We want to build a disinfection spray robot for hospitals. The buyers are hospital facilities departments: they run it at night in corridors and wards, and their own technicians repair it. It should drive itself, find its charger, and fill the air with a fine mist that hangs there and doesn't wet the floor. It carries 16 litres of hypochlorous acid, chlorine dioxide or weak peroxide, puts out at least 2.5 litres an hour and covers a circle about 3.5 m across. The mist has to leave above bed height, so at 1.1 m or more, but keep the whole thing under 1.45 m so staff can see over it. It runs on 24 V, averages 260 W while spraying, and does three hours on a charge.

It has to turn on the spot inside a 650 mm circle between beds, cross 10 mm door sills, climb 1 in 12 ramps, and do 0.7 m/s between wards without ever going down a staircase. Empty it should stay under 50 kg, so two people can lift it. People will bump the top (allow a 100 N knock) and lean on the lid (300 N). They will also overfill it, and that must not reach the electrics. It needs an emergency stop. A technician should be able to change the battery in ten minutes with hand tools, without taking the top off, and drain the tank every week.

We'd make about 300 a year, and I want parts and labour under €4,500 each. We're a small sheet-metal and plastics shop: there's no money for steel injection tools, and two fitters do all the assembly.

## Design

**What has to fit in the circle**

Sixteen litres, a battery and a 650 mm turning circle set the plan. I choose a bulged square, 486 mm across the sides at the hem. Its rounded corners reach 280 mm from the middle, so it turns in 560 mm. That holds only if the driven axle is in the middle. With the axle 150 mm further back, the front corners would sweep about 814 mm. So two driven wheels stand on the centre line, with a castor near each corner.

The liquid can't go at the bottom. The bay in the base is 154 mm high, and 16 litres there would take 104,000 mm², more than half its floor, where the wheels and battery must stand. So the base holds drive, battery and electronics, and the spray unit stands on it. Between them is an open slot about 30 mm high for a lidar with a 270 degree view. Four posts and all the pipes and cables cross the slot in its blind rear quarter.

**Over a sill, and not down the stairs**

Full, the robot weighs about 61 kg, or 598 N. Six wheels on a rigid plate would leave the drive wheels hanging at a sill, so each drive wheel slides 10 mm up and down on two posts. Two 3.6 N/mm springs, compressed 17 mm, give 122 N; with the weight of wheel and carrier each tyre bears 154 N. At a dry grip of 0.6, both tyres pull 185 N.

A 65 mm castor at a 10 mm step needs 1.04 times its load. The tyres leave about 145 N for each pair of castors, which asks 151 N. With the shift of load on the sill I estimate 150 N at the front pair and 170 N at the rear. With the springs compressed only 16 mm, the rear pair would ask 177 N and the tyres pull 176 N. Stiffer springs would add grip but unload the castors of the empty robot, which then pitches when it brakes.

The tyre runs 45 mm outboard of its posts. In plain bushes 57 mm long that lever presses about 102 N on each end, as the wheel's own 25 N act against the tyre, and at a friction of 0.15 the slide would hold back 31 N of the tyre's 154 N. Linear ball bushes remove that. The carrier is milled 6061, with the axle slot and bush seats cut in one set-up.

On a 1 in 12 ramp, slope and rolling ask 62 N, or 2.2 N m a wheel. Pulling at full grip asks 6.5 N m. A 5.5 inch hub motor rated at 5 N m, 13 at peak, covers both with no gearbox to maintain.

Top speed is 0.8 m/s. With 25 ms of delay and 185 N on 61 kg, it stops in about 126 mm. Four infrared sensors look out under the hem at the floor beyond the corners, 159 mm ahead of the front castors and 151 mm behind the rear ones.

**From tank to mist**

A compressed-air nozzle would make the droplets, but it brings a compressor's noise and draw into a ward at night. Ultrasonic discs need only a shallow bath and a fan. Two five-disc units, rated at 1.5 l/h each, take 36 V × 5 A = 180 W, about 196 W from the battery. That leaves some 64 W for everything else. The pack is 24 V, 41 Ah: 984 Wh / 260 W = 3.8 hours when new.

A pump lifts liquid from the tank into a basin, where a standpipe holds it 70 mm deep. A 120 mm fan draws air through a filtered vent in the front and pushes it up a duct and a stack whose lip is 62 mm above the liquid. A baffle turns the air down across the bath, and the mist rises through a 90 mm column to four flat nozzles at right angles. The narrowest place is the nozzle throats, about 970 mm² together; the duct has about 4,900 mm². Condensate runs back the same way.

The chemicals settle the wetted materials: HDPE for the tank, PP for basin and hood, PVC for column and filler neck, with silicone, FKM and EPDM seals. The atomizers in the bath are 316 stainless steel, which hypochlorous acid can pit; a soak in each of the three liquids must show their life before release, or they need titanium bodies. The tank holds 17 litres and is rotationally moulded, which gives a seamless vessel from a cheap mould.

The filler neck is flush with the floor of its well, so a spill runs into the tank. An overfill leaves the filler pipe 115 mm below the stack's lip and goes down a pipe to the floor. A tray under the tank drains into that pipe too.

**A tall thing that people push**

A telescopic column would store lower, but 1.45 m doesn't ask for it, and it would add seals and a drive. The column is fixed PVC pipe. A 100 N knock at the head gives 52 N m at the socket's mouth, only 3 MPa in the pipe. The foot is worse: 52 N m over 43 mm of socket presses about 1.2 kN on the pipe's edge. A 3 mm steel bridge over the hood takes the socket, so the plastic hood carries none of this.

**What 300 a year allows**

Injection tools are out, so the shells are vacuum-formed ABS. Front and rear upper shells come off one plug, and base shell and battery cover are parted from one formed tub. Forming asks for draft or an open pull, generous radii and routed openings. Brackets and frames are laser-cut and bent, with pressed-in nuts so that the fitters work from one side. The chassis plate and the base's frames are steel, where weight helps; floor plate, shelf and the frames between them are 5052 aluminium, which saves mass high up. Small round pieces are turned from bar, and the ranger holders and stop button's cup are printed in nylon. Motors, castors, boards' connectors, pump and atomizers are catalogue items that a technician can order.

**Wiring, assembly and repair**

The motor leads have a loop for the suspension. Power and signals for the spray unit rise through one conduit, and four keyed connectors part the harness. Each contact of the emergency stop drops its own drive relay, and the first also cuts the spray.

The base is built first: castors, posts, sprung wheels, battery, electronics, pan and deck, then the front part of the base shell. The spray frame goes on its posts, then tank, shelf, basin, hood and bridge. Battery cover, upper shell, lid, column and head follow. For service, three outside screws free the battery cover. Behind it are the battery's plug and a gate with two screws, and the pack slides out to the rear. A self-closing coupling at the rear drains the tank.

**Check against the brief**

The model that follows doesn't have the yielding column foot, the wheel brakes or the slot at the basin's return valve asked for below. All three hold up its release, and so do the test of the speed limit for stairs, the atomizers' soak and the costing.

- 16 litres: met, 17 held.
- 2.5 l/h: the discs are rated at 3; what leaves the nozzles is to be tested, as are the 3.5 m circle and a dry floor.
- Mist above 1.1 m, height under 1.45 m: met, about 1.29 m and 1.30 m.
- 24 V: met. 260 W: to be tested, since the ratings leave only about 15 W for driving, brakes and losses. Three hours: at 260 W, met until the pack has lost 20% (984 Wh × 0.8 / 260 W = 3.0 hours). A 35 Ah pack would be about 1 kg lighter, but a loss of 7% would use up its margin.
- 650 mm circle: met, 560.
- 10 mm sill: on a dry floor the castors ask 170 N of 185 N, so to be tested. But to mount the edge from rest, the driven wheels need a grip of √(70² − 60²) / 60 = 0.60, all that a dry floor gives, so that isn't shown. Missed from rest on a damp floor, where grip halves; on both it must arrive rolling, so after a stop the drive program backs off and takes a run, to be tested.
- 1 in 12 ramp: met, 62 N of 185 N. There is no parking brake, so that staff can push a stopped robot aside; it must be parked on the level until it has the brakes asked for under emergency stop, whose hand release still lets staff push it.
- 0.7 m/s: met, 0.8. Stairs: on dry, level floors it stops within the sensors' lead by calculation, to be tested; empty, I estimate that it nods by up to 4.5 degrees in such a stop. Missed at 0.7 m/s on a damp floor, where half the grip takes about 180 mm; at 0.3 m/s it stops there in about 40 mm. As nothing on board senses damp, the computer holds it to 0.3 m/s unless it is sure of its place, on a stretch that its map marks as clear of stairs; this limit is to be tested.
- Under 50 kg empty: 45 kg estimated; to be weighed with the brakes in.
- 100 N knock: to be tested as a short blow, missed as a steady push. I estimate that the column's foot starts to yield at about 95 N if the load lasts. A steady 52 N at the head already tips the empty robot sideways (441 N × 0.144 m / 1.23 m), and with the castors swung 24 mm inward 43 N does. So the column's foot must let go well below 43 N, with a tether to catch the column. How it does so, and yet stands firm and tight while the robot drives and brakes, has to be worked out.
- 300 N on the lid: to be tested; the light band should yield first, at about 400 N.
- Overfill: led to the floor; the flow is to be tested.
- Emergency stop: met on the level, missed on a ramp, where the robot can creep down afterwards, since no brake holds its wheels. Each driven wheel needs a spring-applied brake of at least 2.6 N m, half as much again as the ramp asks (50 N × 0.07 m / 2 = 1.75 N m), with a hand release that is worked from outside the shell. The brake's place at the sprung wheel and the release's way out through the shell have to be worked out. It must close only once the driver has stopped the wheels, or the empty robot pitches, and its draw must fit in the 260 W.
- Weekly drain: met for the tank, whose outlet is flush with its floor. The basin keeps about 6.5 mm of liquid, as the return valve's stud stands that far above its floor; stud and nut need a slot down to the floor.
- Driving itself and finding its charger: lidar, rangers, a receiver for the dock's beacon and two rear charging contacts are there for it; to be tested.
- Battery in ten minutes: five screws and the plugs, to be timed.
- €4,500: not costed. Before release the parts must be priced and the assembly timed, which will also show whether two fitters can build 300 a year. Formed shells from shared plugs, bent sheet, a moulded tank and catalogue drives serve it.

design.py (build123d, millimetres) builds the pieces and their assembly, and ends with product, the parts list, where each made piece names the folder of its shop programs. Its other words: bodies: what moves as one, the first standing still; joins: how the copies of a body hold; joints: a tree, each at 0 in the pose drawn; after: joints that move first; stops: copies that meet at the end of a range; rolls: how it runs on the floor; springs: their two ends; cables: drawn only; order: each copy with the way it comes from, and how far; show: about six seconds of the product at work; comes_out: pulls right out; along: threaded on before the wire is fixed; in_place: wound, tied or threaded where it sits; carries: the load of its use; yearly: how many are made in a year; spec: the ratings, loads, sizes and flows of such a product; drives: what moves each axis; tools: tool points with their payload. Part 1 of 4:

FILE: design.py
"""Hospital disinfection spray robot: a two-wheel drive base under a 16 litre ultrasonic fogger. The front is -y."""

import functools
import math

from build123d import *


# Plan: four side arcs and four corner arcs, shared by every shell and plate
BODY_HALF, SIDE_R, CORNER_R = 235, 900, 120
SIDE_OFF = SIDE_R - BODY_HALF
CORNER_AT = (math.sqrt(2 * (SIDE_R - CORNER_R) ** 2 - SIDE_OFF**2) - SIDE_OFF) / 2
SIDE_ANGLE = math.degrees(math.atan2(CORNER_AT, CORNER_AT + SIDE_OFF))
WALL, THIN_WALL, DRAFT, ROOT_R = 3, 2, 3, 6  # vacuum-formed pieces
FORM_SLACK = 0.05  # room on the free side of a formed wall
SHEET, THICK_SHEET = 2, 3  # bent frames and brackets
CLEAR = {3: 3.4, 4: 4.5, 5: 5.5, 6: 6.6, 8: 8.4}
CLINCH = {4: (5.4, 7.9, 2), 5: (6.4, 8.7, 2), 8: (10.5, 14, 5.5)}  # shank, body, height
LIMITER, LIMITER_HOLE = (4.5, 7, 11, 1), 8  # bore, outside, flange, its thickness
PORT_D, PORT_PITCH, PORT_HOLE = 13.16, 1.337, 13.5  # G1/4, ISO 228
PORT_WASHER, PORT_WASHER_SET = (20, 13.2, 2), 1.5  # seals a port and takes up the scatter of a formed wall

# Base shell, pan and laser slot
HEM_Z, HEM_HALF, BASE_TOP, BASE_DRAFT, SHOULDER_R = 32, 243, 234, 2, 10
BASE_WINDOW, BASE_WINDOW_Y = (230, 408, 20), 9
BASE_SEAM_Y, BASE_SEAM, TONGUE, TONGUE_HOLE = 50, 0.6, (44, 160), 150
LINER_SCREWS, LINER_SLEEVE, GUIDE_SLOT, GUIDE_OVERRUN = (300, 200), (10, 4.3, 3.5), 12, 1
PANEL_SCREW_Y, PANEL_SCREW_X, PANEL_SCREW_DROP = 59, 45, 17  # at the sides, at the rear, below the deck
BRACKET_W, BRACKET_TOE, BRACKET_FOOT, BRACKET_STUDS = 32, 9, 40, (18, 32)
LINER_HALF, LINER_T = 226, 2
PAN_Z, PAN_H, PAN_HALF, PAN_R = 18, 26, 237, 6
PAN_END_BOLTS, PAN_SIDE_BOLT, PAN_CASTOR_D, PAN_WINDOW, PAN_PIPE_HOLE = (232, 422), (98, 105), 114, (56, 132, 8), 22
RANGER_X, RANGER_Z, RANGER_PITCH, RANGER_D, RANGER_L, RANGER_HOLE = 81, 139, 26, 16, 12, 16.5
RANGER_SUNK, RANGER_BOARD, RANGER_SCREWS, HOLDER = 0.5, (46, 21, 1.6), (41, 16), (54, 26, 4)
CONTACT_Z, CONTACT_PITCH, CONTACT_D, CONTACT_FLATS, CONTACT_CHAMFER, CONTACT_H, CONTACT_STUD, CONTACT_BLOCK = 112, 36, 24, 22, 1.2, 4, 26, (24, 64, 6)
CONTACT_WASHER, CONTACT_NUT, LUG_WASHER = (18, 6.4, 1.6), (6, 10, 5.2), (12, 6.4, 0.5)  # ISO 7093, ISO 4032, DIN 137
LUG, LUG_BARREL, LUG_REACH = (12, 6.4, 0.8), (4, 10.5), 21.5  # crimped ring terminal
REAR_RANGER_Z, BEACON_Z, BEACON, BEACON_BEZEL, BEACON_NUT, BEACON_HOLE = 163, 194, (12, 20), (16, 2), (17, 4), 12.2

# Cliff sensors: each looks out under the hem at the floor beyond a corner, 159 ahead of a front castor's tread or 151 behind a rear one's
CLIFF, CLIFF_SCREWS, CLIFF_EAR = (28, 13, 13.5), 37, 3
CLIFF_FEET, CLIFF_DIP = ((54, -180, 140), (35, 189, 50)), 20  # x, y and bearing from the rear; degrees below level
CLIFF_W, CLIFF_HEEL, CLIFF_KNEE, CLIFF_LEG, CLIFF_DROP = 46, 10, 20, 32, 24
CLIFF_FOOT_SCREWS, CLIFF_FOOT_HOLE = 24, 11  # at the rear the hole clears a nut of the battery gate
CLIFF_WINDOW, CLIFF_WINDOW_AT, CLIFF_WINDOW_H = (44, 24, 8), 66, 17

# Chassis
PLATE_Z, PLATE_T, PLATE_HALF = 70, 4, 225
PLATE_TOP = PLATE_Z + PLATE_T
WHEEL_NOTCH, CARRIER_NOTCH = (149, 152), (74, 52)  # inner x, width
MOTOR_LEAD_AT, MOTOR_LEAD_HOLE = (65, -100), 20
CASTOR_GRID, CASTOR_PLATE, CASTOR_HOLES, CASTOR_D, CASTOR_W, CASTOR_H, CASTOR_TRAIL = (288, 304), (60, 2), 48, 65, 24, 85, 24
CASTOR_RACE, CASTOR_HUB, CASTOR_PIN, CASTOR_AXLE, CASTOR_WINDOW = (40, 8), 29, 8, 6, (62, 62, 6)
SEAT_L, SEAT_SPAN, SEAT_LEG, SEAT_WEB, SEAT_SCREWS, SEAT_TAP = 62, 64, 12, 10, 40, 15  # bridges a castor's window in the plate
DECK_T, DECK_HALF = 3, 212
DECK_TOP = BASE_TOP - WALL
DECK_Z = DECK_TOP - DECK_T
FRAME_X, FRAME_Y, FRAME_L, FRAME_FLANGE, FRAME_H = 85, 55, 230, 25, DECK_Z - PLATE_TOP
FRAME_WINDOW, FRAME_WINDOW_PITCH, FRAME_WINDOW_Z = (60, 30), 80, 129
LEAD_NOTCH = (36, 12, 5)  # width, height, corners: the motor lead rises into it with the suspension
BOX_Y, BOX_Z, BOX_SCREWS, BOX_EAR = -80, 72, 60, 4  # converter on a frame
SPEAKER, SPEAKER_Y, SPEAKER_SCREWS, SOUND_HOLE = (48, 48, 22), -87, 60, 50
POST_X, POST_PITCH, POST_FLATS, POST_D, POST_CHAMFER, POST_STUD, POST_TAP = 98, 190, 17, 16, 2, 13, 16
BATTERY, BATTERY_Y, PAD_T, STRAP_W, STRAP_FOOT, STRAP_SCREWS = (162, 210, 115), 70, 6, 100, 20, (70, 238)
STRAP_END, GATE_END = 100, 75  # from the middle of the battery: the gate laps the strap between them
DRIVER, DRIVER_Y, DRIVER_SCREWS = (128, 97, 31), -166, (140, 70)
COMPUTER, IMU, IMU_SCREWS = (80, 120, 40), (36, 36, 14), 50
LIDAR_Y, LIDAR_BODY, LIDAR_HEAD, LIDAR_SCREWS, LIDAR_Z = -155, (60, 50), (56, 27), 40, 186
STIRRUP_W, STIRRUP_FOOT, STIRRUP_SCREWS = 70, 24, (106, 36)

# Drive and suspension
WHEEL_X, WHEEL_D, WHEEL_W, DRUM_D, DRUM_WALL, MAGNET_T = 175, 140, 44, 118, 4, 3
STATOR_D, STATOR_W, STATOR_BORE, STATOR_SLOTS = 103, 24, 62, 27
BEARING = (17, 35, 10)  # 6003-2RS
BEARING_Z, HUB_SEAL = (-16, 8), (28, 5)
AXLE_D, AXLE_FLATS, AXLE_BORE = 16, 14, 8
SLIDE_X, SLIDE_PITCH, SLIDE_D, TRAVEL = 130, 96, 11.99, 10  # posts 12 h6
CARRIER_T, CARRIER_L, CARRIER_H, CARRIER_Z, STEM_W = 28, 128, 43.2, 23.8, 44  # heights from the axle
CAP_T, CAP_SCREWS, CAP_GAP, CAP_TAP = 8, 30, 0.5, 15  # the cap stays clear of the carrier, so it bears on the axle alone
BUSH, BUSH_GROOVES, CIRCLIP = (12, 21, 57), (46, 1.3, 20), (26, 1.2)  # LM12LUU in a 21 H7 seat; span, width and root of its grooves; DIN 471
STOP_WASHER, BUFFER, BUFFER_STUD = (11.5, 22, 3), (20, 10), 10
# Four springs of 3.6 N/mm: each tyre bears 154 N, 82 N at full droop and 226 N at full bump
# Full, a 10 mm sill asks 150 to 170 N of the 185 N that the tyres grip; empty, the rear castors stay down to 24 N m, and braking asks 23
SPRING_D, SPRING_WIRE, SPRING_COILS, SPRING_FREE = 18, 2, 11, 65
SPRING_PITCH, SPRING_POCKET = 44, (19, 28)
SPRING_Z = WHEEL_D / 2 + CARRIER_Z + CARRIER_H - SPRING_POCKET[1]
ARCH_X, ARCH_W, ARCH_SPAN, ARCH_H, ARCH_FOOT, ARCH_SCREWS = 166, 106, 160, 83, 20, (66, 188)
SPRING_L = PLATE_TOP + ARCH_H - SPRING_Z
SLIDE_STUD, SLIDE_PILOT, SLIDE_SEAT, SLIDE_FLATS = 20, (7.96, 2), 8, (5, 5)  # the pilot stands in a reamed seat; a spanner holds the post by the flats beyond its nut
SLIDE_FLOAT = 8.3  # the front post locates a carrier; the rear one floats in this hole until its nut is tightened

# Harness: keyed, latching connectors part the base from the battery cover and the spray unit, and that from the upper shell
CONNECTORS = {"Signal": 10, "Cover": 12, "Spray": 4, "Shell": 6}  # poles, in two rows
POLE_PITCH, PLUG_T, PLUG_L, PLUG_SEAT = 3, 8, 16, 2
HOUSING_WALL, HOUSING_FRONT, HOUSING_BACK, HOUSING_PLAY = 1.5, 10, 9, 0.2
PLUG_PANEL_AT, PLUG_PANEL, PLUG_PANEL_STUDS, PLUG_DROP, PLUG_PITCH = (160, 140), (84, 22, 50), (50, 13), 36, 27  # the panel's width, foot and height
SADDLE, SADDLES = (20, 22.5, 1.5), ((50, 14, 90), (-128, 20, 0), (122, 14, 90), (130, 104, 90))  # under the deck: x, y, turn
COVER_SADDLE = (75, 150)  # in the battery cover: x, z

# Boards: size, screw grid and the middle of each socket
BOARD_T, STANDOFF_H, SPACER_H = 1.6, 8, 10
POWER_BOARD, POWER_SCREWS, POWER_X = (80, 144), (64, 132), 180
POWER_SOCKETS = {"battery": (-12, 62), "drive": (-20, -17), "spray": (31, -35), "dock": (19, 65), "converter": (-28, 40), "base": (-12, -62), "switches": (-28, 15)}
DRIVE_FUSE_AT, DRIVE_FUSE_PEG = (0, -15.5), 2.4
BASE_BOARD, BASE_BOARD_SCREWS, BASE_BOARD_Y = (104, 54), (94, 44), -87
BASE_SOCKETS = {
    "supply": (32, -22), "driver": (1, -22), "left ranger": (15, -22), "right ranger": (-14, -22), "computer": (-30, -22), "spray": (-28, 22), "imu": (28, 22),
    "rear ranger": (-13.5, 22), "beacon": (-0.5, 22), "front left cliff": (47, -9), "front right cliff": (-47, -9), "rear left cliff": (47, 9), "rear right cliff": (-47, 9),
}
SPRAY_BOARD, SPRAY_SCREWS, SPRAY_AT = (76, 120), (64, 108), (40, 253)
SPRAY_SOCKETS = {"supply": (-12, -52), "bus": (31, -30), "mist": (-25, -24), "pump": (18, 53), "valve": (6, 53), "fan": (-7, 53), "light": (-20, 53), "empty": (31, -12), "full": (31, 0), "basin": (31, 12)}

# Frame of the spray unit
FLOOR_Z, FLOOR_T, FLOOR_HALF, FLOOR_CHAMFER = 266, 4, 234, 0.5
FLOOR_TOP = FLOOR_Z + FLOOR_T
TRAY_HALF, TRAY_H, TRAY_R = 224, 30, 6
TRAY_SPACER, TRAY_SPACER_HOLE = (15, 5.3, THIN_WALL), 15.5  # DIN 7349 washers let into the tray: frames and straps are clamped metal to metal
TRAY_TOP = FLOOR_TOP + THIN_WALL
SHELF_Z, SHELF_T, SHELF_HALF, SHELF_SINK = 597, 3, 225, 9.4
SHELF_TOP, RISER_H = SHELF_Z + SHELF_T, SHELF_Z - TRAY_TOP
SIDE_X, SIDE_W, RISER_FLANGE, RISER_SCREW_IN, RISER_SCREWS = 209, 160, 21, 12, 120
UNIT_AT, UNIT_SCREWS = (-42, 263), 90  # pump and step-up converter on the side frames
PARTITION_Y, PARTITION_W = -181, 172
FAN, FAN_T, FAN_SCREWS, FAN_BORE, FAN_HUB, FAN_FLANGE, FAN_BLADES = 120, 38, 105, 116, 54, 5, 5
GUARD_WIRE, GUARD_PITCH, GUARD_RINGS = 1.6, 7, 8
INTAKE, INTAKE_R, INTAKE_WINDOW, INTAKE_NOTCH = (170, 144, 12), 5, (154, 124, 8), (5, 2)  # the fan comes out by the window; its lead lies in the notch: diameter, height
FILTER, FILTER_SET = (184, 150, 6), 4  # open-cell mat behind the vent
DUCT_W, DUCT_DEPTH, DUCT_Z, DUCT_FLANGE, DUCT_SCREWS, DUCT_SCREW_Z = 132, 38, 60, 18, (156, 116), 186
CONDUIT_AT, CONDUIT_D, CONDUIT_L, DOWNPIPE_D, PIPE_WALL = (-40, 197), 25, 80, 20, 2  # the spray unit's plugs pass the conduit
DOWNPIPE_AT, DOWNPIPE_Z, DOWNPIPE_L, TRAY_DRAIN, DUCT_WEEP = (-92, 200), 16, 460, (8, 3), (3, 9)  # each hole: diameter, height
SHELF_LEAD_AT, SHELF_LEAD_HOLE, SHELF_SOCKET_AT = (-165, -100), 20, (-85, 183)
BRIDGE_SPAN, BRIDGE_W, BRIDGE_FOOT, BRIDGE_SCREWS = 290, 130, 24, (324, 100)

# Tank
TANK, TANK_Y, TANK_R, TANK_EDGE_R, TANK_WALL = (370, 316, 170), 22, 70, 8, 4  # holds 17 litres
TANK_TOP = TRAY_TOP + TANK[2]
GROOVE_W, GROOVE_DEPTH, GROOVE_R = 26, 6, 12
RECESS_L = 220  # in the floor, over the post screws; the liquid drains round its front end
BAND_STRAP_X, BAND_STRAP_W, BAND_STRAP_T, BAND_STRAP_FOOT, BAND_STRAP_SCREWS, BAND_STRAP_PLAY = 116, 20, 2, 21, 348, 3
TANK_PAD, TANK_PAD_SET = (20, 60, 8), 6  # takes up the moulding's scatter
COVER, COVER_Y, COVER_OPENING, COVER_SCREWS = (144, 136, 6), -57, (100, 96, 12), (122, 74, 114)  # two screws across the sides, and a grid of four along the front and rear edges
INSERT_D, INSERT_L, INSERT_TAP, INSERT_WAIST = 8, 10, 8.5, (6.5, 3)
GASKET_T, GASKET_SET, NECK_GASKET_T, NECK_GASKET_SET, GROMMET_WALL = 3, 2, 6, 4, 3  # soft closed-cell EPDM foam (ASTM D1056 2A1), squeezed a third
COVER_TOP = TANK_TOP + GASKET_SET + COVER[2]
FILLER_Y, FILLER_D, FILLER_WALL, FILLER_PLAY = 133, 75, 2.3, 4  # PE pipe 75 SDR 33
SPILL_Z, SPILL_STUB, SPILL_HOSE, SPILL_BEND, SPILL_GRIP = 520, (33, 35), (25, 19), 40, 24  # an overfill leaves here, 115 below the air stack's lip
DRAIN_AT, DRAIN_BOSS, DRAIN_BORE, DRAIN_BORE_Y = (45, 144), (38, 50, 32), 10, -12  # spigot, body, its length
DRAIN_FLAT, DRAIN_DROP, DRAIN_CORE, DRAIN_TAP, DRAIN_STEM, DRAIN_L = (21, 24), 20, (11.8, 39), 31, 27, 72  # two diameters of thread, tapped three pitches further
DRAIN_HOLE = DRAIN_BOSS[1] + 4 * GROMMET_WALL + 0.4  # in the tray, round the grommet's flange
CHUTE, CHUTE_RADII, CHUTE_HEAD, CHUTE_H = (60, 160, 24), (16, 4), 32, 10  # as formed; its shut end ahead of the boss's axis; as trimmed
DIP_AT, VALVE_AT, OVERFLOW_AT, EMPTY_AT, FULL_AT = (32, -88), (0, -75), (-32, -75), (-28, -30), (28, -30)
DIP_D, DIP_WALL, DIP_L, OVERFLOW_D, OVERFLOW_WALL, OVERFLOW_L = 10, 1.5, 166, 20, 2, 290  # the overflow ends under the liquid, which keeps the mist out of the tank
ELBOW_D, ELBOW_AXIS, ELBOW_STEM, BARB, TAIL_D, HOSE, HOSE_BEND = 18, 12, 14, (12, 28), (8.4, 9.2), (12, 8), 30
PUMP_X, PUMP_HEAD, PUMP_MOTOR = 178, (44, 40), (38, 60)

# Basin and hood
BASIN, BASIN_Y, LIQUID_DEPTH = (244, 182, 100), -19, 70
HOOD, HOOD_Y, HOOD_OUTLET, TUB_RADII = (240, 250, 47), -55, 89, (28, 8)
FLANGE, FLANGE_SCREWS, FLANGE_PITCH = (284, 294), (270, 280), 74
HOOD_Z = SHELF_TOP + WALL + GASKET_SET
HOOD_TOP = HOOD_Z + HOOD[2] + WALL
AIR_WINDOW, AIR_WINDOW_Y, STACK_H = (110, 28, 8), -160, 35  # the lip stands 62 above the liquid
STACK_SEAT = (AIR_WINDOW[0] + 2 * WALL, AIR_WINDOW[1] + 2 * WALL, AIR_WINDOW[2] + WALL)
ATOMIZER_X, ATOMIZER_Y, ATOMIZER, DISC_D, DISC_CIRCLE = 52, 8, (99, 27), 20, 60
INLET_AT, LEVEL_AT = (70, DIP_AT[1]), (-70, -88)
BAFFLE_Y, BAFFLE_W, BAFFLE_H, BAFFLE_FOOT = -56, 212, 66, 18
SPLASH_SPAN, SPLASH_W, SPLASH_H, SPLASH_FOOT = 120, 80, 28, 20

# Upper shell, light band and vent
BAND_H, LED_Z, LED = 21, 8, (3, 10)
BAND_FLAT = 3.5  # straight between two hot bends
SEAM = 0.2  # glue line between trimmed edges
SHELL_Z, SHELL_TOP = FLOOR_TOP + BAND_H + SEAM / 2, 686 - SEAM / 2
VENT_Z, VENT_COLUMNS, VENT_PITCH, VENT_ROW, VENT_SLOT = 400, 27, 5.9, 24.5, (21, 3)
STRIP_W, STRIP_L, STRIP_Z, CLIP_W, CLIP_L = 30, 370, 308, 20, 40
BLOCK_AT, BLOCK_ANGLE, BLOCK_W, BLOCK_T, BLOCK_REACH = 102, 25, 64, 10, 10  # about the middle of a corner arc
BUTTON_X, BUTTON_Z, BUTTON_HOLE = 40, 634, 22.3  # IEC 60947-5-1 panel hole
CUP_ANGLE, CUP_Z, CUP_D, CUP_DEPTH, CUP_FLANGE, CUP_HOLE = 52, 642, 70, 33, (78, 2), 70.5  # the stop button stands 6 out of a rear corner and 2 inside the hem
SIGHT_Z, SIGHT_SLOT, SIGHT_PANE = 372, (108, 14), (30, 124)  # shows the translucent tank; its upper end is 16 litres

# Lid and hatch
LID_TOP, LID_T, LID_EDGE_R, LID_REBATE, LID_PLAY = 690, 6, 3, 2, 0.8
LID_Z = LID_TOP - LID_T
OPENING, OPENING_Y, HATCH_GAP, NOTCH = (194, 110, 2.5), 129, 1, (52, 17, 5)
NOTCH_UNDERCUT = 3
HINGE_Y, HINGE_Z, HINGE_PIN, HINGE_GRIP, HATCH_OPEN = 78.5, LID_Z + 3.1, (3, 20), 12, 104
PIN_HOLE = 3.05  # the pins are bonded in
PIN_SLOT = (3.2, 10, 4.7)  # width, reach, depth
KEEPER, KEEPER_T, KEEPER_X, KEEPER_SEAT, KEEPER_SEATS = (14, 11, 3), 1.5, 104.5, (18.4, 11.4, 3), 205
WELL, WELL_RADII, WELL_Y, WELL_FLANGE, WELL_HOLE = (200, 102, 26), (8, 4), 123, (240, 134), 74.3

# Filler neck and screw cap
NECK_Z, NECK_D, NECK_FLANGE, NECK_SPOUT = LID_Z - WELL[2], 74, (84, 24), (64, 22)
NECK_THREAD, NECK_BORE, NECK_TAP, NECK_LEAD_IN, CAP_CORD, CAP_SEAT = (64, 3), 60.75, 22.5, (64.4, 3), 2, (70, 1.75)
FILLER_CAP, FILLER_PLUG, CAP_NECK, CAP_RELIEF, CAP_BAR = (NECK_D, 4), 19, 1.2, (59.6, 3.5), (12, 12)
FILLER_GASKET_T, FILLER_GASKET_SET = 10, 7
NECK_SEAT = NECK_Z - THIN_WALL - NECK_FLANGE[1]
FILLER_TOP = NECK_SEAT - FILLER_GASKET_SET

# Column and head
COLLAR_D, COLLAR_H, COLLAR_R = 138, 23, 2
COLUMN_D, COLUMN_WALL, COLUMN_Z, COLUMN_TOP = 90, 3, 668, 1219  # PVC pipe 90 x 3
COLUMN_SEAT, LEAD_IN = (85, 26), (0.9, 2.5)  # bored for the head; 20 degrees for each O-ring
BRIDGE_TOP = HOOD_TOP + NECK_GASKET_SET + THICK_SHEET
SOCKET_FLANGE, SOCKET_D, SOCKET_THREAD, SOCKET_TOP, SOCKET_SCREWS = (128, 10), 106, (100, 2), 711, 82
SPIGOT, SPIGOT_BORE, PUSH_PLAY = (88, 14), 82, 0.5
CORD, RING_GROOVE, SOCKET_RING_Z = 3, (4, 2.65), 677  # greased silicone O-rings of 50 Shore A, squeezed 12%
HEAD_D, HEAD_H, HEAD_R, HEAD_TURN = 108, 18, 2, -9
HEAD_SPIGOT, HEAD_BORE, HEAD_CHAMBER, HEAD_ROOF, HEAD_FUNNEL, THROAT = 24, 73, 46, 5, (16, 26), (32, 8, 10)
NOZZLE, NOZZLE_WALL, NOZZLE_L, NOZZLE_SUNK, NOZZLE_ROOT, NOZZLE_RISE, NOZZLES = (38, 10, 4), 1.2, 133, 17, 38, 28, 4
NOZZLE_SOCKET = (NOZZLE[0] + 0.4, NOZZLE[1] + 0.4, NOZZLE[2] + 0.2)
LIP_W, LIP_L = 36, 5  # the lip over each socket ends square, in a land for the cement bead

UP = (Align.CENTER, Align.CENTER, Align.MIN)
DOWN = (Align.CENTER, Align.CENTER, Align.MAX)
FLIP, FACING_X = Rot(180, 0, 0), Plane.YZ.location


def grid(dx, dy, x=0, y=0):
    return [(x + i * dx / 2, y + j * dy / 2) for i in (1, -1) for j in (-1, 1)]


def hat(span, height, foot, t):
    """Middle line of a hat section of that clear span and height."""
    x = (span + t) / 2
    return [(-x - t / 2 - foot, t / 2), (-x, t / 2), (-x, height + t / 2), (x, height + t / 2), (x, t / 2), (x + t / 2 + foot, t / 2)]


def channel(height, flange):
    return [(flange, SHEET / 2), (0, SHEET / 2), (0, height - SHEET / 2), (flange, height - SHEET / 2)]


# Bent pieces: middle line, thickness, inside radii
FRAME_FOLD = (channel(FRAME_H, FRAME_FLANGE), SHEET, [SHEET] * 2)
RISER_FOLD = (channel(RISER_H, -RISER_FLANGE), SHEET, [SHEET] * 2)
ARCH_FOLD = (hat(ARCH_SPAN, ARCH_H, ARCH_FOOT, SHEET), SHEET, [SHEET] * 4)
STRAP_HAT, GATE_HAT = (hat(BATTERY[1] + 1, BATTERY[2] + PAD_T * 0.7 + lap, STRAP_FOOT, SHEET) for lap in (0, SHEET))
STRAP_FOLD = ([*STRAP_HAT[:3], (STRAP_END, STRAP_HAT[2][1])], SHEET, [SHEET] * 2)
GATE_FOLD = ([(GATE_END, GATE_HAT[3][1]), *GATE_HAT[3:]], SHEET, [SHEET] * 2)
LEAN_SIN, LEAN_COS = math.sin(math.radians(BASE_DRAFT)), math.cos(math.radians(BASE_DRAFT))
BRACKET_KNEE = Vector((PANEL_SCREW_DROP - (1 - LEAN_SIN) * SHEET / 2) / LEAN_COS, -SHEET / 2)
BRACKET_FOLD = ([(-BRACKET_TOE, -SHEET / 2), BRACKET_KNEE, BRACKET_KNEE + Vector(LEAN_SIN, -LEAN_COS) * BRACKET_FOOT], SHEET, [SHEET])
CLIFF_BEND = Vector(CLIFF_KNEE, -SHEET / 2)
CLIFF_FOLD = ([(-CLIFF_HEEL, -SHEET / 2), CLIFF_BEND, CLIFF_BEND + Vector(0, -CLIFF_LEG).rotate(Axis.Z, -CLIFF_DIP)], SHEET, [SHEET])
PLUG_PANEL_FOLD = ([(-PLUG_PANEL[1], -SHEET / 2), (-SHEET / 2, -SHEET / 2), (-SHEET / 2, -PLUG_PANEL[2])], SHEET, [SHEET])
STIRRUP_FOLD = (hat(STIRRUP_W, DECK_Z - LIDAR_Z, STIRRUP_FOOT, THICK_SHEET), THICK_SHEET, [THICK_SHEET] * 4)
BRIDGE_FOLD = (hat(BRIDGE_SPAN, BRIDGE_TOP - THICK_SHEET - SHELF_TOP, BRIDGE_FOOT, THICK_SHEET), THICK_SHEET, [THICK_SHEET] * 4)
TANK_STRAP_FOLD = (hat(TANK[1] + 2 * BAND_STRAP_PLAY, TANK[2] - GROOVE_DEPTH + TANK_PAD_SET, BAND_STRAP_FOOT, BAND_STRAP_T), BAND_STRAP_T, [SHEET] * 4)
BAFFLE_FOLD = ([(-BAFFLE_FOOT, -WALL / 2), (0, -WALL / 2), (0, -BAFFLE_H)], WALL, [WALL])
SPLASH_FOLD = (hat(SPLASH_SPAN, SPLASH_H, SPLASH_FOOT, WALL), WALL, [WALL] * 4)
STACK_X, STACK_Y = ((side + WALL) / 2 for side in AIR_WINDOW[:2])
STACK_FOLD = ([(SEAM, -STACK_Y), (STACK_X, -STACK_Y), (STACK_X, STACK_Y), (-STACK_X, STACK_Y), (-STACK_X, -STACK_Y), (-SEAM, -STACK_Y)], WALL, [AIR_WINDOW[2]] * 4)

POSTS = grid(2 * POST_X, POST_PITCH, y=FRAME_Y)
SLIDES = grid(2 * SLIDE_X, SLIDE_PITCH)
FRONT_SLIDES, REAR_SLIDES = SLIDES[::2], SLIDES[1::2]
SPRINGS = grid(2 * SLIDE_X, SPRING_PITCH)
CASTORS = grid(*CASTOR_GRID)
PAN_BOLTS = [*grid(*PAN_END_BOLTS), *[(s * PAN_SIDE_BOLT[0], PAN_SIDE_BOLT[1]) for s in (1, -1)]]
CLIFFS = [Pos(s * x, y, PLATE_Z) * Rot(0, 0, -s * bearing) for s in (1, -1) for x, y, bearing in CLIFF_FEET]
CLIFF_SEAT = Pos(0, CLIFF_BEND.X, CLIFF_BEND.Y) * Rot(-90 - CLIFF_DIP, 0, 0) * Pos(0, CLIFF_DROP, SHEET / 2)
CLIFF_WINDOWS = [tuple((c * Pos(0, CLIFF_WINDOW_AT)).position)[:2] for c in CLIFFS]
CLIFF_BOLTS = [tuple((c * Pos(s * CLIFF_FOOT_SCREWS / 2, 0)).position)[:2] for c in CLIFFS for s in (1, -1)]
SPEAKER_BOLTS = [(s * SPEAKER_SCREWS / 2, SPEAKER_Y) for s in (1, -1)]
CASTOR_BOLTS = [p for x, y in CASTORS for p in grid(CASTOR_HOLES, CASTOR_HOLES, x, y)]
SEAT_HOLES = grid(SEAT_SCREWS, SEAT_SPAN + SEAT_LEG)
SEAT_BOLTS = [(x + u, y + v) for x, y in CASTORS for u, v in SEAT_HOLES]
STRAP_BOLTS = grid(*STRAP_SCREWS, y=BATTERY_Y)
STIRRUP_BOLTS = grid(*STIRRUP_SCREWS, y=LIDAR_Y)
FRAME_BOLTS = [(s * POST_X, FRAME_Y + k * POST_PITCH / 2) for s in (1, -1) for k in (-1, 0, 1)]
ARCH_BOLTS = [p for s in (1, -1) for p in grid(*ARCH_SCREWS, x=s * ARCH_X)]
RISER_BOLTS = [*grid(2 * (SIDE_X - RISER_SCREW_IN), RISER_SCREWS), *[(s * RISER_SCREWS / 2, PARTITION_Y - RISER_SCREW_IN) for s in (1, -1)]]
TANK_BOLTS = grid(2 * BAND_STRAP_X, BAND_STRAP_SCREWS, y=TANK_Y)
COVER_BOLTS = [*[(s * COVER_SCREWS[0] / 2, COVER_Y) for s in (1, -1)], *grid(*COVER_SCREWS[1:], y=COVER_Y)]
INSERTS = [(x, y - TANK_Y, TANK[2] / 2) for x, y in COVER_BOLTS]
DUCT_BOLTS = [(s * DUCT_SCREWS[0] / 2, DUCT_SCREW_Z + k * DUCT_SCREWS[1]) for s in (1, -1) for k in (-1, 0, 1)]
HOOD_BOLTS = [p for a in (FLANGE_PITCH, 3 * FLANGE_PITCH) for p in grid(FLANGE_SCREWS[0], a, y=HOOD_Y) + grid(a, FLANGE_SCREWS[1], y=HOOD_Y)]
VENT_EDGE = VENT_COLUMNS // 2
VENT_SLOTS = [(k * VENT_PITCH, (j - (n - 1) / 2) * VENT_ROW) for k in range(-VENT_EDGE, VENT_EDGE + 1) for n in [4 - (k + (abs(k) > VENT_EDGE - 3)) % 2] for j in range(n)]


# Shared outlines and bodies


def plan(half):
    """The robot's outline, at that distance from the middle to each side."""
    with BuildSketch() as outline:
        with BuildLine():
            for a in (0, 90, 180, 270):
                CenterArc(Vector(-SIDE_OFF, 0).rotate(Axis.Z, a), SIDE_OFF + half, a - SIDE_ANGLE, 2 * SIDE_ANGLE)
                CenterArc(Vector(CORNER_AT, CORNER_AT).rotate(Axis.Z, a), CORNER_R + half - BODY_HALF, a + SIDE_ANGLE, 90 - 2 * SIDE_ANGLE)
        make_face()
    return outline.sketch


def folded(path, t, radii):
    """Section of a sheet that is bent at each corner of its middle line."""
    points = [Vector(p) for p in path]
    normals = [(b - a).normalized().rotate(Axis.Z, 90) for a, b in zip(points, points[1:])]
    shifts = [n * t / 2 for n in (normals[0], *((m + n) / (1 + m.dot(n)) for m, n in zip(normals, normals[1:])), normals[-1])]
    with BuildSketch() as section:
        Polygon(*[p - s for p, s in zip(points, shifts)], *[p + s for p, s in zip(points, shifts)][::-1], align=None)
        for k, r in enumerate(radii, 1):
            inward = shifts[k] * normals[k - 1].cross(normals[k]).Z
            fillet(section.vertices().sort_by_distance(points[k] + inward)[0], r)
            fillet(section.vertices().sort_by_distance(points[k] - inward)[0], r + t)
    return section.sketch


def ring(outside, bore, height):
    with BuildPart() as part:
        with BuildSketch():
            Circle(outside / 2)
            Circle(bore / 2, mode=Mode.SUBTRACT)
        extrude(amount=height)
    return part.part


@functools.cache
def dome(half, height, draft, edge_r, inset=0, skirt=0):
    """A drafted body on the plan with a round upper edge, less a wall of inset; skirt runs it on below z = 0."""
    a = math.radians(draft)
    with BuildPart() as part:
        with BuildSketch(Plane.XY.offset(-skirt)):
            add(plan(half - inset / math.cos(a) + skirt * math.tan(a)))
        extrude(amount=height - inset + skirt, taper=draft)
        fillet(part.edges().group_by(Axis.Z)[-1], edge_r - inset)
    return part.part


@functools.cache
def mound(width, length, height, wall=0, margin=40, radii=TUB_RADII):
    """A drafted block on a slab: the hollow side of a formed tub and its flange, or with wall, the outer side."""
    grow = wall * math.tan(math.radians(45 - DRAFT / 2))
    with BuildPart() as part:
        with BuildSketch(Plane.XY.offset(wall)):
            RectangleRounded(width + 2 * grow, length + 2 * grow, radii[0] + grow)
        extrude(amount=height, taper=DRAFT)
        fillet(part.edges().group_by(Axis.Z)[-1], radii[1] + wall)
        with Locations((0, 0, wall)):
            Box(width + 2 * margin, length + 2 * margin, 10 + wall, align=DOWN)
        fillet(part.faces().filter_by(Plane.XY).sort_by(Axis.Z)[1].inner_wires()[0].edges(), ROOT_R - wall)
    return part.part


def on_side(x, z, half, lean=0, rear=False):
    """A place on the front or rear arc: z points outward and y up."""
    turn = math.degrees(math.asin(x / (SIDE_OFF + half)))
    return Rot(0, 0, 180 * rear) * Pos(0, SIDE_OFF) * Rot(0, 0, -turn if rear else turn) * Pos(0, -SIDE_OFF - half, z) * Rot(90 - lean, 0, 0)


def on_base(x, z, rear=False):
    return on_side(x, z, HEM_HALF - (z - HEM_Z) * math.tan(math.radians(BASE_DRAFT)), BASE_DRAFT, rear)


def on_corner(angle, z, r):
    """A place at that angle and radius about the middle of a corner arc: x points outward."""
    out = Vector(1, 0).rotate(Axis.Z, angle)
    return Pos(math.copysign(CORNER_AT, out.X), math.copysign(CORNER_AT, out.Y), z) * Rot(0, 0, angle) * Pos(r, 0)


def plug_section(name, margin=0):
    """Width and thickness of a connector's plug, with a margin all round."""
    return CONNECTORS[name] / 2 * POLE_PITCH + 1 + 2 * margin, PLUG_T + 2 * margin


def sag(width):
    """How far a flat piece of that width stands off the inside of a side arc."""
    return width**2 / 8 / (SIDE_R - WALL)


RANGERS = [*[on_base(s * RANGER_X, RANGER_Z) for s in (1, -1)], on_base(0, REAR_RANGER_Z, rear=True)]
BEACON_PLACE = on_base(0, BEACON_Z, rear=True)
# The battery cover's three screws: turn about z, offset, and depth from the skin to the bracket
PANEL_FIXINGS = [*[(s * 90, s * PANEL_SCREW_Y, 2 * WALL + sag(TONGUE[0])) for s in (1, -1)], (180, -PANEL_SCREW_X, WALL + sag(BRACKET_W))]
PANEL_SCREWS = [Rot(0, 0, turn) * on_base(x, DECK_Z - PANEL_SCREW_DROP + depth * LEAN_SIN) for turn, x, depth in PANEL_FIXINGS]
BRACKETS = [p * Pos(0, 0, -depth) for p, (_, _, depth) in zip(PANEL_SCREWS, PANEL_FIXINGS)]
BRACKET_FEET = [Pos(0, BRACKET_KNEE.X, BRACKET_KNEE.Y) * Rot(BASE_DRAFT - 90, 0, 0) * Pos(s * BRACKET_STUDS[0] / 2, BRACKET_STUDS[1]) for s in (1, -1)]
BRACKET_BOLTS = [tuple((b * foot).position)[:2] for b in BRACKETS for foot in BRACKET_FEET]
DECK_STUDS = [*BRACKET_BOLTS, *[(PLUG_PANEL_AT[0] + s * PLUG_PANEL_STUDS[0] / 2, PLUG_PANEL_AT[1] - PLUG_PANEL_STUDS[1]) for s in (1, -1)]]
PANEL_PORTS = {name: Pos(k * PLUG_PITCH, 0, -PLUG_DROP) * Rot(-90, 0, 0) for k, name in enumerate(("Signal", "Cover", "Spray"), -1)}
CONTACT_PLACE = on_base(0, CONTACT_Z, rear=True)
CONTACTS = [CONTACT_PLACE * Pos(0, s * CONTACT_PITCH / 2) for s in (1, -1)]
BASE_HOLES = [(Pos(0, 0, -HEM_Z) * p, d) for places, d in (
    ([r * Pos(s * RANGER_PITCH / 2, 0) for r in RANGERS for s in (1, -1)], RANGER_HOLE), (CONTACTS, CLEAR[6]), ([BEACON_PLACE], BEACON_HOLE), (PANEL_SCREWS, CLEAR[5]),
) for p in places]
CUP_PLACE = on_corner(180 - CUP_ANGLE, CUP_Z, CORNER_R) * FACING_X
STOP_PLACE, SWITCH_PLACE = CUP_PLACE * Pos(0, 0, -CUP_DEPTH), on_side(BUTTON_X, BUTTON_Z, BODY_HALF + FORM_SLACK, rear=True)
CUP_SEAT, SWITCH_SEAT = (Pos(0, 0, -SHELL_Z) * Rot(0, 0, 180) * place for place in (CUP_PLACE, SWITCH_PLACE))  # on the rear shell
BLOCKS = [on_corner(angle, SHELF_TOP, BLOCK_AT) for angle in (BLOCK_ANGLE, 180 - BLOCK_ANGLE, 180 + BLOCK_ANGLE, -BLOCK_ANGLE)]
NOZZLE_PLACES = [Rot(0, 0, k * 360 / NOZZLES) * Pos(NOZZLE_ROOT, 0) * Rot(0, 90 - NOZZLE_RISE, 90) * Pos(0, 0, -NOZZLE_SUNK) for k in range(NOZZLES)]


# Base


def make_chassis_plate():
    with BuildPart() as part:
        with BuildSketch():
            add(plan(PLATE_HALF))
            for x, width in (WHEEL_NOTCH, CARRIER_NOTCH):
                with GridLocations(2 * x + PLATE_HALF, 0, 2, 1):
                    RectangleRounded(PLATE_HALF, width, 6, mode=Mode.SUBTRACT)
            with Locations(*CASTORS):
                RectangleRounded(*CASTOR_WINDOW, mode=Mode.SUBTRACT)
        extrude(amount=PLATE_T)
        for places, d in (
            (SEAT_BOLTS, CLEAR[6]),
            (ARCH_BOLTS + STRAP_BOLTS, CLINCH[5][0]),
            (PAN_BOLTS + grid(*DRIVER_SCREWS, y=DRIVER_Y) + SPEAKER_BOLTS, 4),
            (grid(*BASE_BOARD_SCREWS, y=BASE_BOARD_Y) + CLIFF_BOLTS, 3),
            (FRONT_SLIDES, SLIDE_SEAT),
            (REAR_SLIDES, SLIDE_FLOAT),
            ([DOWNPIPE_AT], DOWNPIPE_D + 1),
            (FRAME_BOLTS, CLEAR[5]),
            ([(s * MOTOR_LEAD_AT[0], MOTOR_LEAD_AT[1]) for s in (1, -1)], MOTOR_LEAD_HOLE),
        ):
            with Locations(*places):
                Hole(d / 2)
    return part.part


def seat_section():
    """Corners of the castor seat's channel."""
    inner, outer, under = SEAT_SPAN / 2, SEAT_SPAN / 2 + SEAT_LEG, CASTOR_H - PLATE_TOP
    half = [(inner, under), (inner, 0), (outer, 0), (outer, under + SEAT_WEB)]
    return [*half, *[(-y, z) for y, z in half[::-1]]]


def make_castor_seat():
    """Stands on the chassis plate; the castor hangs from its web, through the plate."""
    with BuildPart() as part:
        with BuildSketch(Plane.YZ):
            Polygon(*seat_section(), align=None)
        extrude(amount=SEAT_L / 2, both=True)
        with GridLocations(CASTOR_HOLES, CASTOR_HOLES, 2, 2):
            Hole(6 / 2)
        with Locations(*SEAT_HOLES):
            Hole(5 / 2)
            Cylinder(6 / 2, SEAT_TAP, align=UP, mode=Mode.SUBTRACT)
    return part.part


def make_cliff_bracket():
    """Hangs under the chassis plate; its leg leans, and the sensor on it looks along y and down."""
    with BuildPart() as part:
        with BuildSketch(Plane.YZ):
            add(folded(*CLIFF_FOLD))
        extrude(amount=CLIFF_W / 2, both=True)
        Hole(CLIFF_FOOT_HOLE / 2, SHEET)
        with GridLocations(CLIFF_FOOT_SCREWS, 0, 2, 1):
            Hole(CLEAR[3] / 2, SHEET)
        with Locations(CLIFF_SEAT), GridLocations(CLIFF_SCREWS, 0, 2, 1):
            Hole(3 / 2, 2 * SHEET)
    return part.part


def lead_notches():
    """One for each hand, so that the same frame serves left and right."""
    width, height, r = LEAD_NOTCH
    with BuildSketch(Plane.YZ) as notches, Locations((0, height)), GridLocations(2 * FRAME_Y, 0, 2, 1):
        RectangleRounded(width, height + 2 * FRAME_FLANGE, r, align=(Align.CENTER, Align.MAX))
    return notches.sketch


def make_base_frame():
    with BuildPart() as part:
        with BuildSketch(Plane.XZ):
            add(folded(*FRAME_FOLD))
        extrude(amount=FRAME_L / 2, both=True)
        with Locations((POST_X - FRAME_X, 0, SHEET)), GridLocations(0, POST_PITCH / 2, 1, 3):
            Hole(CLINCH[5][0] / 2, SHEET)
        with Locations((POST_X - FRAME_X, 0, FRAME_H)), GridLocations(0, POST_PITCH, 1, 2):
            Hole(CLINCH[8][0] / 2, SHEET)
        extrude(lead_notches(), FRAME_FLANGE + 1, both=True, mode=Mode.SUBTRACT)
        with BuildSketch(Plane.YZ):
            with Locations((0, FRAME_WINDOW_Z)), GridLocations(FRAME_WINDOW_PITCH, 0, 2, 1):
                SlotOverall(*FRAME_WINDOW)
            with Locations((BOX_Y, BOX_Z)), GridLocations(0, BOX_SCREWS, 1, 2):
                Circle(4 / 2)
        extrude(amount=SHEET, both=True, mode=Mode.SUBTRACT)
    return part.part


def make_wheel_arch():
    with BuildPart() as part:
        with BuildSketch(Plane.YZ):
            add(folded(*ARCH_FOLD))
        extrude(amount=ARCH_W / 2, both=True)
        with Locations(*grid(*ARCH_SCREWS)):
            Hole(CLEAR[5] / 2)
        with Locations((SLIDE_X - ARCH_X, 0)), GridLocations(0, SLIDE_PITCH, 1, 2):
            Hole(CLEAR[8] / 2)
        with Locations(*grid(*POWER_SCREWS, x=POWER_X - ARCH_X)):
            Hole(4.2 / 2)  # clinch standoffs
    return part.part


def make_spring_post():
    flats, length = SLIDE_FLATS
    with BuildPart() as part:
        Cylinder(SLIDE_D / 2, ARCH_H / 2, align=UP)
        chamfer(part.edges().group_by(Axis.Z)[-1], 0.4)
        Cylinder(SLIDE_PILOT[0] / 2, ARCH_H / 2 + SLIDE_PILOT[1], align=UP)
        with Locations((0, 0, ARCH_H / 2 + SLIDE_STUD)):
            Cylinder(8 / 2, SLIDE_STUD - SLIDE_PILOT[1], align=DOWN)
            chamfer(part.edges().group_by(Axis.Z)[-1], 0.8)
            with GridLocations(0, flats + SLIDE_D, 1, 2):
                Box(SLIDE_D, SLIDE_D, length, align=DOWN, mode=Mode.SUBTRACT)
        mirror(about=Plane.XY)
    return part.part


def make_wheel_carrier():
    foot, top = CAP_GAP - AXLE_FLATS / 2, CARRIER_Z + CARRIER_H
    with BuildPart() as part:
        with Locations((0, 0, CARRIER_Z)):
            Box(CARRIER_T, CARRIER_L, CARRIER_H, align=UP)
        with GridLocations(0, SLIDE_PITCH, 1, 2):
            Hole(BUSH[1] / 2)
        chamfer(part.edges().filter_by(GeomType.CIRCLE), 0.5)
        with Locations((0, 0, foot)):
            Box(CARRIER_T, STEM_W, CARRIER_Z - foot, align=UP)
        Box(CARRIER_T, AXLE_D + 0.1, AXLE_FLATS, mode=Mode.SUBTRACT)  # the axle's flat bears on the slot's floor
        with Locations((0, 0, foot)), GridLocations(0, CAP_SCREWS, 1, 2):
            Cylinder(6 / 2, CAP_TAP, align=UP, mode=Mode.SUBTRACT)
            Cylinder(5 / 2, CAP_TAP + 4, align=UP, mode=Mode.SUBTRACT)
        with Locations((0, 0, top)):
            Hole(6 / 2, CAP_TAP)
            Hole(5 / 2, CAP_TAP + 4)
            with GridLocations(0, SPRING_PITCH, 1, 2):
                Hole(SPRING_POCKET[0] / 2, SPRING_POCKET[1])
    return part.part


def make_axle_cap():
    with BuildPart() as part:
        Box(CARRIER_T - 3, STEM_W, CAP_T, align=DOWN)
        with GridLocations(0, CAP_SCREWS, 1, 2):
            Hole(CLEAR[6] / 2)
    return part.part


def make_spring():
    return ring(SPRING_D, SPRING_D - 2 * SPRING_WIRE, SPRING_L)

def make_battery_strap():
    with BuildPart() as part:
        with BuildSketch(Plane.YZ):
            add(folded(*STRAP_FOLD))
        extrude(amount=STRAP_W / 2, both=True)
        with Locations(*grid(*STRAP_SCREWS)):
            Hole(CLEAR[5] / 2)
        with Locations((0, -BATTERY_Y)), GridLocations(IMU_SCREWS, 0, 2, 1):
            Hole(4 / 2)
    return part.part


def make_battery_gate():
    """Presses the strap's free end down; with it off, the battery slides out to the rear."""
    with BuildPart() as part:
        with BuildSketch(Plane.YZ):
            add(folded(*GATE_FOLD))
        extrude(amount=STRAP_W / 2, both=True)
        with Locations(*grid(*STRAP_SCREWS)):
            Hole(CLEAR[5] / 2)
    return part.part


def pad(width, length, t):
    with BuildPart() as part:
        with BuildSketch():
            RectangleRounded(width, length, 5)
        extrude(amount=t)
    return part.part


def make_battery_pad():
    return pad(STRAP_W - 10, STRAP_W + 10, PAD_T)


def make_deck():
    with BuildPart() as part:
        with BuildSketch():
            add(plan(DECK_HALF))
            with Locations((0, LIDAR_Y)):
                RectangleRounded(LIDAR_BODY[0] + 2, LIDAR_BODY[0] + 2, 5, mode=Mode.SUBTRACT)
            for (x, y), d in ((DOWNPIPE_AT, DOWNPIPE_D), (CONDUIT_AT, CONDUIT_D)):
                with Locations((x, y + d / 2)):
                    SlotCenterToCenter(d, d + 2, rotation=90, mode=Mode.SUBTRACT)
        extrude(amount=DECK_T)
        for places, d in ((POSTS, CLEAR[8]), (STIRRUP_BOLTS + grid(*LINER_SCREWS), CLINCH[4][0]), (DECK_STUDS, 4)):
            with Locations(*places):
                Hole(d / 2)
    return part.part


def make_lidar_bracket():
    with BuildPart() as part:
        with BuildSketch(Plane.XZ):
            add(folded(*STIRRUP_FOLD))
        extrude(amount=LIDAR_BODY[0] / 2, both=True)
        with Locations(*grid(*STIRRUP_SCREWS), *grid(LIDAR_SCREWS, LIDAR_SCREWS)):
            Hole(CLEAR[4] / 2)
    return part.part


def make_cover_bracket():
    """Hangs under the deck; the origin is where the cover's screw enters, and z points outward."""
    with BuildPart() as part:
        with BuildSketch(Plane.YZ):
            add(folded(*BRACKET_FOLD))
        extrude(amount=BRACKET_W / 2, both=True)
        Hole(CLINCH[4][0] / 2, 2 * SHEET)
        with Locations(*BRACKET_FEET):
            Hole(CLEAR[4] / 2, SHEET)
    return part.part


def make_plug_panel():
    """Hangs under the deck in the rear left bay, where a hand reaches its plugs once the battery cover is drawn back."""
    with BuildPart() as part:
        with BuildSketch(Plane.YZ):
            add(folded(*PLUG_PANEL_FOLD))
        extrude(amount=PLUG_PANEL[0] / 2, both=True)
        with Locations((0, -PLUG_PANEL_STUDS[1])), GridLocations(PLUG_PANEL_STUDS[0], 0, 2, 1):
            Hole(CLEAR[4] / 2)
        for name, place in PANEL_PORTS.items():
            with Locations(place):
                Box(*plug_section(name, HOUSING_WALL + HOUSING_PLAY), 3 * SHEET, mode=Mode.SUBTRACT)
    return part.part


def make_slot_post():
    """A socket drives it from above, through the deck into the base frame."""
    with BuildPart() as part:
        Cylinder(POST_D / 2 + POST_CHAMFER, FLOOR_Z - DECK_TOP, align=UP)
        chamfer(part.edges().filter_by(GeomType.CIRCLE), POST_CHAMFER)
        with BuildSketch():
            RegularPolygon(POST_FLATS / 2, 6, major_radius=False)
        extrude(amount=FLOOR_Z - DECK_TOP, mode=Mode.INTERSECT)
        Cylinder(8 / 2, POST_STUD, align=DOWN)
        chamfer(part.edges().group_by(Axis.Z)[0], 0.8)
        with Locations((0, 0, FLOOR_Z - DECK_TOP)):
            Hole(8 / 2, POST_TAP)
            Hole(6.8 / 2, POST_TAP + 4)
    return part.part


def make_belly_pan():
    """Built as it is formed, floor upward."""
    with BuildPart() as part:
        add(dome(PAN_HALF, PAN_H, DRAFT, PAN_R))
        add(dome(PAN_HALF, PAN_H, DRAFT, PAN_R, THIN_WALL), mode=Mode.SUBTRACT)
        with BuildSketch(Plane.XY.offset(PAN_H)):
            with Locations(*CASTORS):
                Circle(PAN_CASTOR_D / 2)
            with GridLocations(2 * WHEEL_X, 0, 2, 1):
                RectangleRounded(*PAN_WINDOW)
            with Locations((0, -SPEAKER_Y)):
                Circle(SOUND_HOLE / 2)
            with Locations((DOWNPIPE_AT[0], -DOWNPIPE_AT[1])):
                Circle(PAN_PIPE_HOLE / 2)
            with Locations(*[(x, -y) for x, y in PAN_BOLTS]):
                Circle(CLEAR[4] / 2)
        extrude(amount=-2 * THIN_WALL, mode=Mode.SUBTRACT)
        with BuildSketch(Plane.XY.offset(PAN_H)), Locations(*[(x, -y) for x, y in CLIFF_WINDOWS]):
            RectangleRounded(*CLIFF_WINDOW)
        extrude(amount=-CLIFF_WINDOW_H, mode=Mode.SUBTRACT)
    return part.part


def base_cover(side):
    """The formed tub is parted behind its widest place, so that each part slides off under the slot liner, past its sleeves."""
    height = BASE_TOP - HEM_Z
    with BuildPart() as part:
        add(dome(HEM_HALF, height, BASE_DRAFT, SHOULDER_R))
        add(dome(HEM_HALF, height, BASE_DRAFT, SHOULDER_R, WALL), mode=Mode.SUBTRACT)
        with BuildSketch(Plane.XY.offset(height)):
            with Locations((0, BASE_WINDOW_Y)):
                RectangleRounded(*BASE_WINDOW)
            with GridLocations(LINER_SCREWS[0], 0, 2, 1):
                SlotCenterToCenter(LINER_SCREWS[1] + 2 * GUIDE_OVERRUN, GUIDE_SLOT, rotation=90)
        extrude(amount=-2 * WALL, mode=Mode.SUBTRACT)
        for place, d in BASE_HOLES:
            with Locations(place):
                Hole(d / 2, 2 * WALL)
        split(bisect_by=Plane((0, BASE_SEAM_Y + side * BASE_SEAM / 2, 0), z_dir=(0, side, 0)))
    return part.part


def make_base_shell():
    return base_cover(-1)


def make_battery_cover():
    return base_cover(1)


def make_seam_tongue():
    """Bonded in the front part; the battery cover's side screw passes through it and holds both."""
    with BuildPart() as part:
        add(tab(*TONGUE))
        with Locations((0, TONGUE_HOLE)):
            Hole(CLEAR[5] / 2)
    return part.part


def make_slot_liner():
    with BuildPart() as part:
        with BuildSketch():
            add(plan(LINER_HALF))
            with Locations((0, LIDAR_Y)):
                RectangleRounded(LIDAR_BODY[0] + 1, LIDAR_BODY[0] + 1, 5, mode=Mode.SUBTRACT)
        extrude(amount=LINER_T)
        for places, d in ((POSTS, POST_D + 2 * POST_CHAMFER + 1), (grid(*LINER_SCREWS), CLEAR[4]), ([CONDUIT_AT], CONDUIT_D + 1), ([DOWNPIPE_AT], DOWNPIPE_D + 1)):
            with Locations(*places):
                Hole(d / 2)
    return part.part


def make_drain_chute():
    """Lies on the liner under the drain's boss, joint and mouth, and leads their drips out past the hem."""
    with BuildPart() as part:
        with Locations(Pos(0, CHUTE[1] / 2 - CHUTE_HEAD, CHUTE[2] + THIN_WALL) * FLIP):
            add(mound(*CHUTE, THIN_WALL, radii=CHUTE_RADII))
            add(mound(*CHUTE, radii=CHUTE_RADII), mode=Mode.SUBTRACT)
        with Locations((0, HEM_HALF - DRAIN_AT[1])):
            Box(2 * CHUTE[0], CHUTE[1], CHUTE_H, align=(Align.CENTER, Align.MAX, Align.MIN), mode=Mode.INTERSECT)
    return part.part


def make_ranger_holder():
    """Its face follows the inside of the base shell."""
    back = -RANGER_SUNK - RANGER_L
    with BuildPart() as part:
        with BuildSketch(Plane.XY.offset(back)):
            RectangleRounded(*HOLDER)
            with GridLocations(RANGER_PITCH, 0, 2, 1):
                Circle(RANGER_HOLE / 2, mode=Mode.SUBTRACT)
        extrude(amount=RANGER_L)
        add(RANGERS[0].inverse() * Pos(0, 0, HEM_Z) * dome(HEM_HALF, BASE_TOP - HEM_Z, BASE_DRAFT, SHOULDER_R, WALL), mode=Mode.INTERSECT)
        with Locations((0, 0, back)), Locations(*grid(*RANGER_SCREWS)[::3]):
            Hole(1.7 / 2, 7)
    return part.part


def make_charging_contact():
    """Its hexagon takes a spanner. A first nut holds it in the cover; the lug is clamped between that nut and a second, clear of all plastic."""
    with BuildPart() as part:
        Cylinder(CONTACT_D / 2, CONTACT_H, align=UP)
        chamfer(part.edges().group_by(Axis.Z)[-1], CONTACT_CHAMFER)
        with BuildSketch():
            RegularPolygon(CONTACT_FLATS / 2, 6, major_radius=False)
        extrude(amount=CONTACT_H, mode=Mode.INTERSECT)
        Cylinder(6 / 2, CONTACT_STUD, align=DOWN)
        chamfer(part.edges().group_by(Axis.Z)[0], 0.8)
    return part.part


def make_contact_block():
    with BuildPart() as part:
        with BuildSketch():
            RectangleRounded(*CONTACT_BLOCK[:2], 3)
            with GridLocations(0, CONTACT_PITCH, 1, 2):
                Circle(CLEAR[6] / 2, mode=Mode.SUBTRACT)
        extrude(amount=CONTACT_BLOCK[2])
    return part.part


def bare_board(size, screws):
    with BuildPart() as part:
        Box(*size, BOARD_T, align=UP)
        with Locations(*grid(*screws)):
            Hole(3.2 / 2)
    return part.part


def make_power_board():
    with BuildPart() as part:
        add(bare_board(POWER_BOARD, POWER_SCREWS))
        with Locations(DRIVE_FUSE_AT):
            Hole(DRIVE_FUSE_PEG / 2)
    return part.part


def make_base_board():
    return bare_board(BASE_BOARD, BASE_BOARD_SCREWS)


def make_spray_board():
    return bare_board(SPRAY_BOARD, SPRAY_SCREWS)


# Frame of the spray unit


def make_floor_plate():
    with BuildPart() as part:
        with BuildSketch():
            add(plan(FLOOR_HALF))
            with PolarLocations(BODY_HALF, 4):  # notches that locate the band's clips
                Rectangle(4 * WALL + 1, CLIP_W + 0.6, mode=Mode.SUBTRACT)
        extrude(amount=FLOOR_T)
        chamfer(part.edges().group_by(Axis.Z)[0], FLOOR_CHAMFER)  # a hand in the laser slot meets this edge; the light band covers the upper one
        for places, d in ((POSTS, CLEAR[8]), (RISER_BOLTS, CLEAR[5]), (TANK_BOLTS, CLINCH[5][0]), ([CONDUIT_AT], CONDUIT_D + 0.4), ([DOWNPIPE_AT], DOWNPIPE_D + 0.4), ([DRAIN_AT], DRAIN_BOSS[1] + 2 * GROMMET_WALL)):
            with Locations(*places):
                Hole(d / 2)
    return part.part


def make_drip_tray():
    with BuildPart() as part:
        with Locations(Pos(0, 0, TRAY_H) * FLIP):
            add(dome(TRAY_HALF, TRAY_H, DRAFT, TRAY_R))
            add(dome(TRAY_HALF, TRAY_H, DRAFT, TRAY_R, THIN_WALL), mode=Mode.SUBTRACT)
        for places, d in ((POSTS, POST_D - 1), (RISER_BOLTS + TANK_BOLTS, TRAY_SPACER_HOLE), ([CONDUIT_AT], CONDUIT_D + 0.4), ([DOWNPIPE_AT], DOWNPIPE_D + 0.4), ([DRAIN_AT], DRAIN_HOLE)):
            with Locations(*places):
                Hole(d / 2)
    return part.part


def riser(plane, width):
    """An upright channel between floor plate and shelf."""
    with BuildPart() as part:
        with BuildSketch(plane):
            add(folded(*RISER_FOLD))
        extrude(amount=width / 2, both=True)
        with Locations(*[plane.from_local_coords((-RISER_SCREW_IN, 0, s * RISER_SCREWS / 2)) for s in (1, -1)]):
            Hole(CLINCH[5][0] / 2)
    return part.part


def make_side_frame():
    with BuildPart() as part:
        add(riser(Plane.XZ, SIDE_W))
        with BuildSketch(Plane.YZ):
            with Locations(UNIT_AT), GridLocations(0, UNIT_SCREWS, 1, 2):
                Circle(CLINCH[4][0] / 2)
            with Locations(*grid(*SPRAY_SCREWS, *SPRAY_AT)):
                Circle(4.2 / 2)  # clinch standoffs
        extrude(amount=SHEET, both=True, mode=Mode.SUBTRACT)
    return part.part


def make_partition():
    with BuildPart() as part:
        add(riser(Plane.YZ, PARTITION_W))
        with BuildSketch(Plane.XZ):
            with Locations((0, VENT_Z - TRAY_TOP)):
                Circle(FAN_BORE / 2)
                with GridLocations(FAN_SCREWS, FAN_SCREWS, 2, 2):
                    Circle(CLINCH[4][0] / 2)
            with Locations(*DUCT_BOLTS):
                Circle(CLINCH[4][0] / 2)
        extrude(amount=SHEET, both=True, mode=Mode.SUBTRACT)
        with Locations((0, HOOD_Y - FLANGE_SCREWS[1] / 2 - PARTITION_Y, RISER_H)), GridLocations(FLANGE_PITCH, 0, 2, 1):
            Hole(CLINCH[4][1] / 2 + 0.55, SHEET)  # room for two of the shelf's nuts
    return part.part


def make_air_duct():
    """A trough on the partition's back, open at its upper end; y runs up from the partition's foot."""
    with BuildPart() as part:
        with Locations((0, DUCT_Z + RISER_H / 2)):
            add(mound(DUCT_W, RISER_H, DUCT_DEPTH, THIN_WALL))
            add(mound(DUCT_W, RISER_H, DUCT_DEPTH), mode=Mode.SUBTRACT)
        with Locations((0, RISER_H - SEAM / 2)):
            Box(PARTITION_W, RISER_H - DUCT_Z + DUCT_FLANGE, 2 * DUCT_DEPTH, align=(Align.CENTER, Align.MAX, Align.MIN), mode=Mode.INTERSECT)
        with Locations(*DUCT_BOLTS):
            Hole(CLEAR[4] / 2)
        with Locations(Pos(0, DUCT_Z, DUCT_WEEP[1]) * Rot(90, 0, 0)):
            Hole(DUCT_WEEP[0] / 2, 2 * THIN_WALL)  # condensate drips into the tray
    return part.part
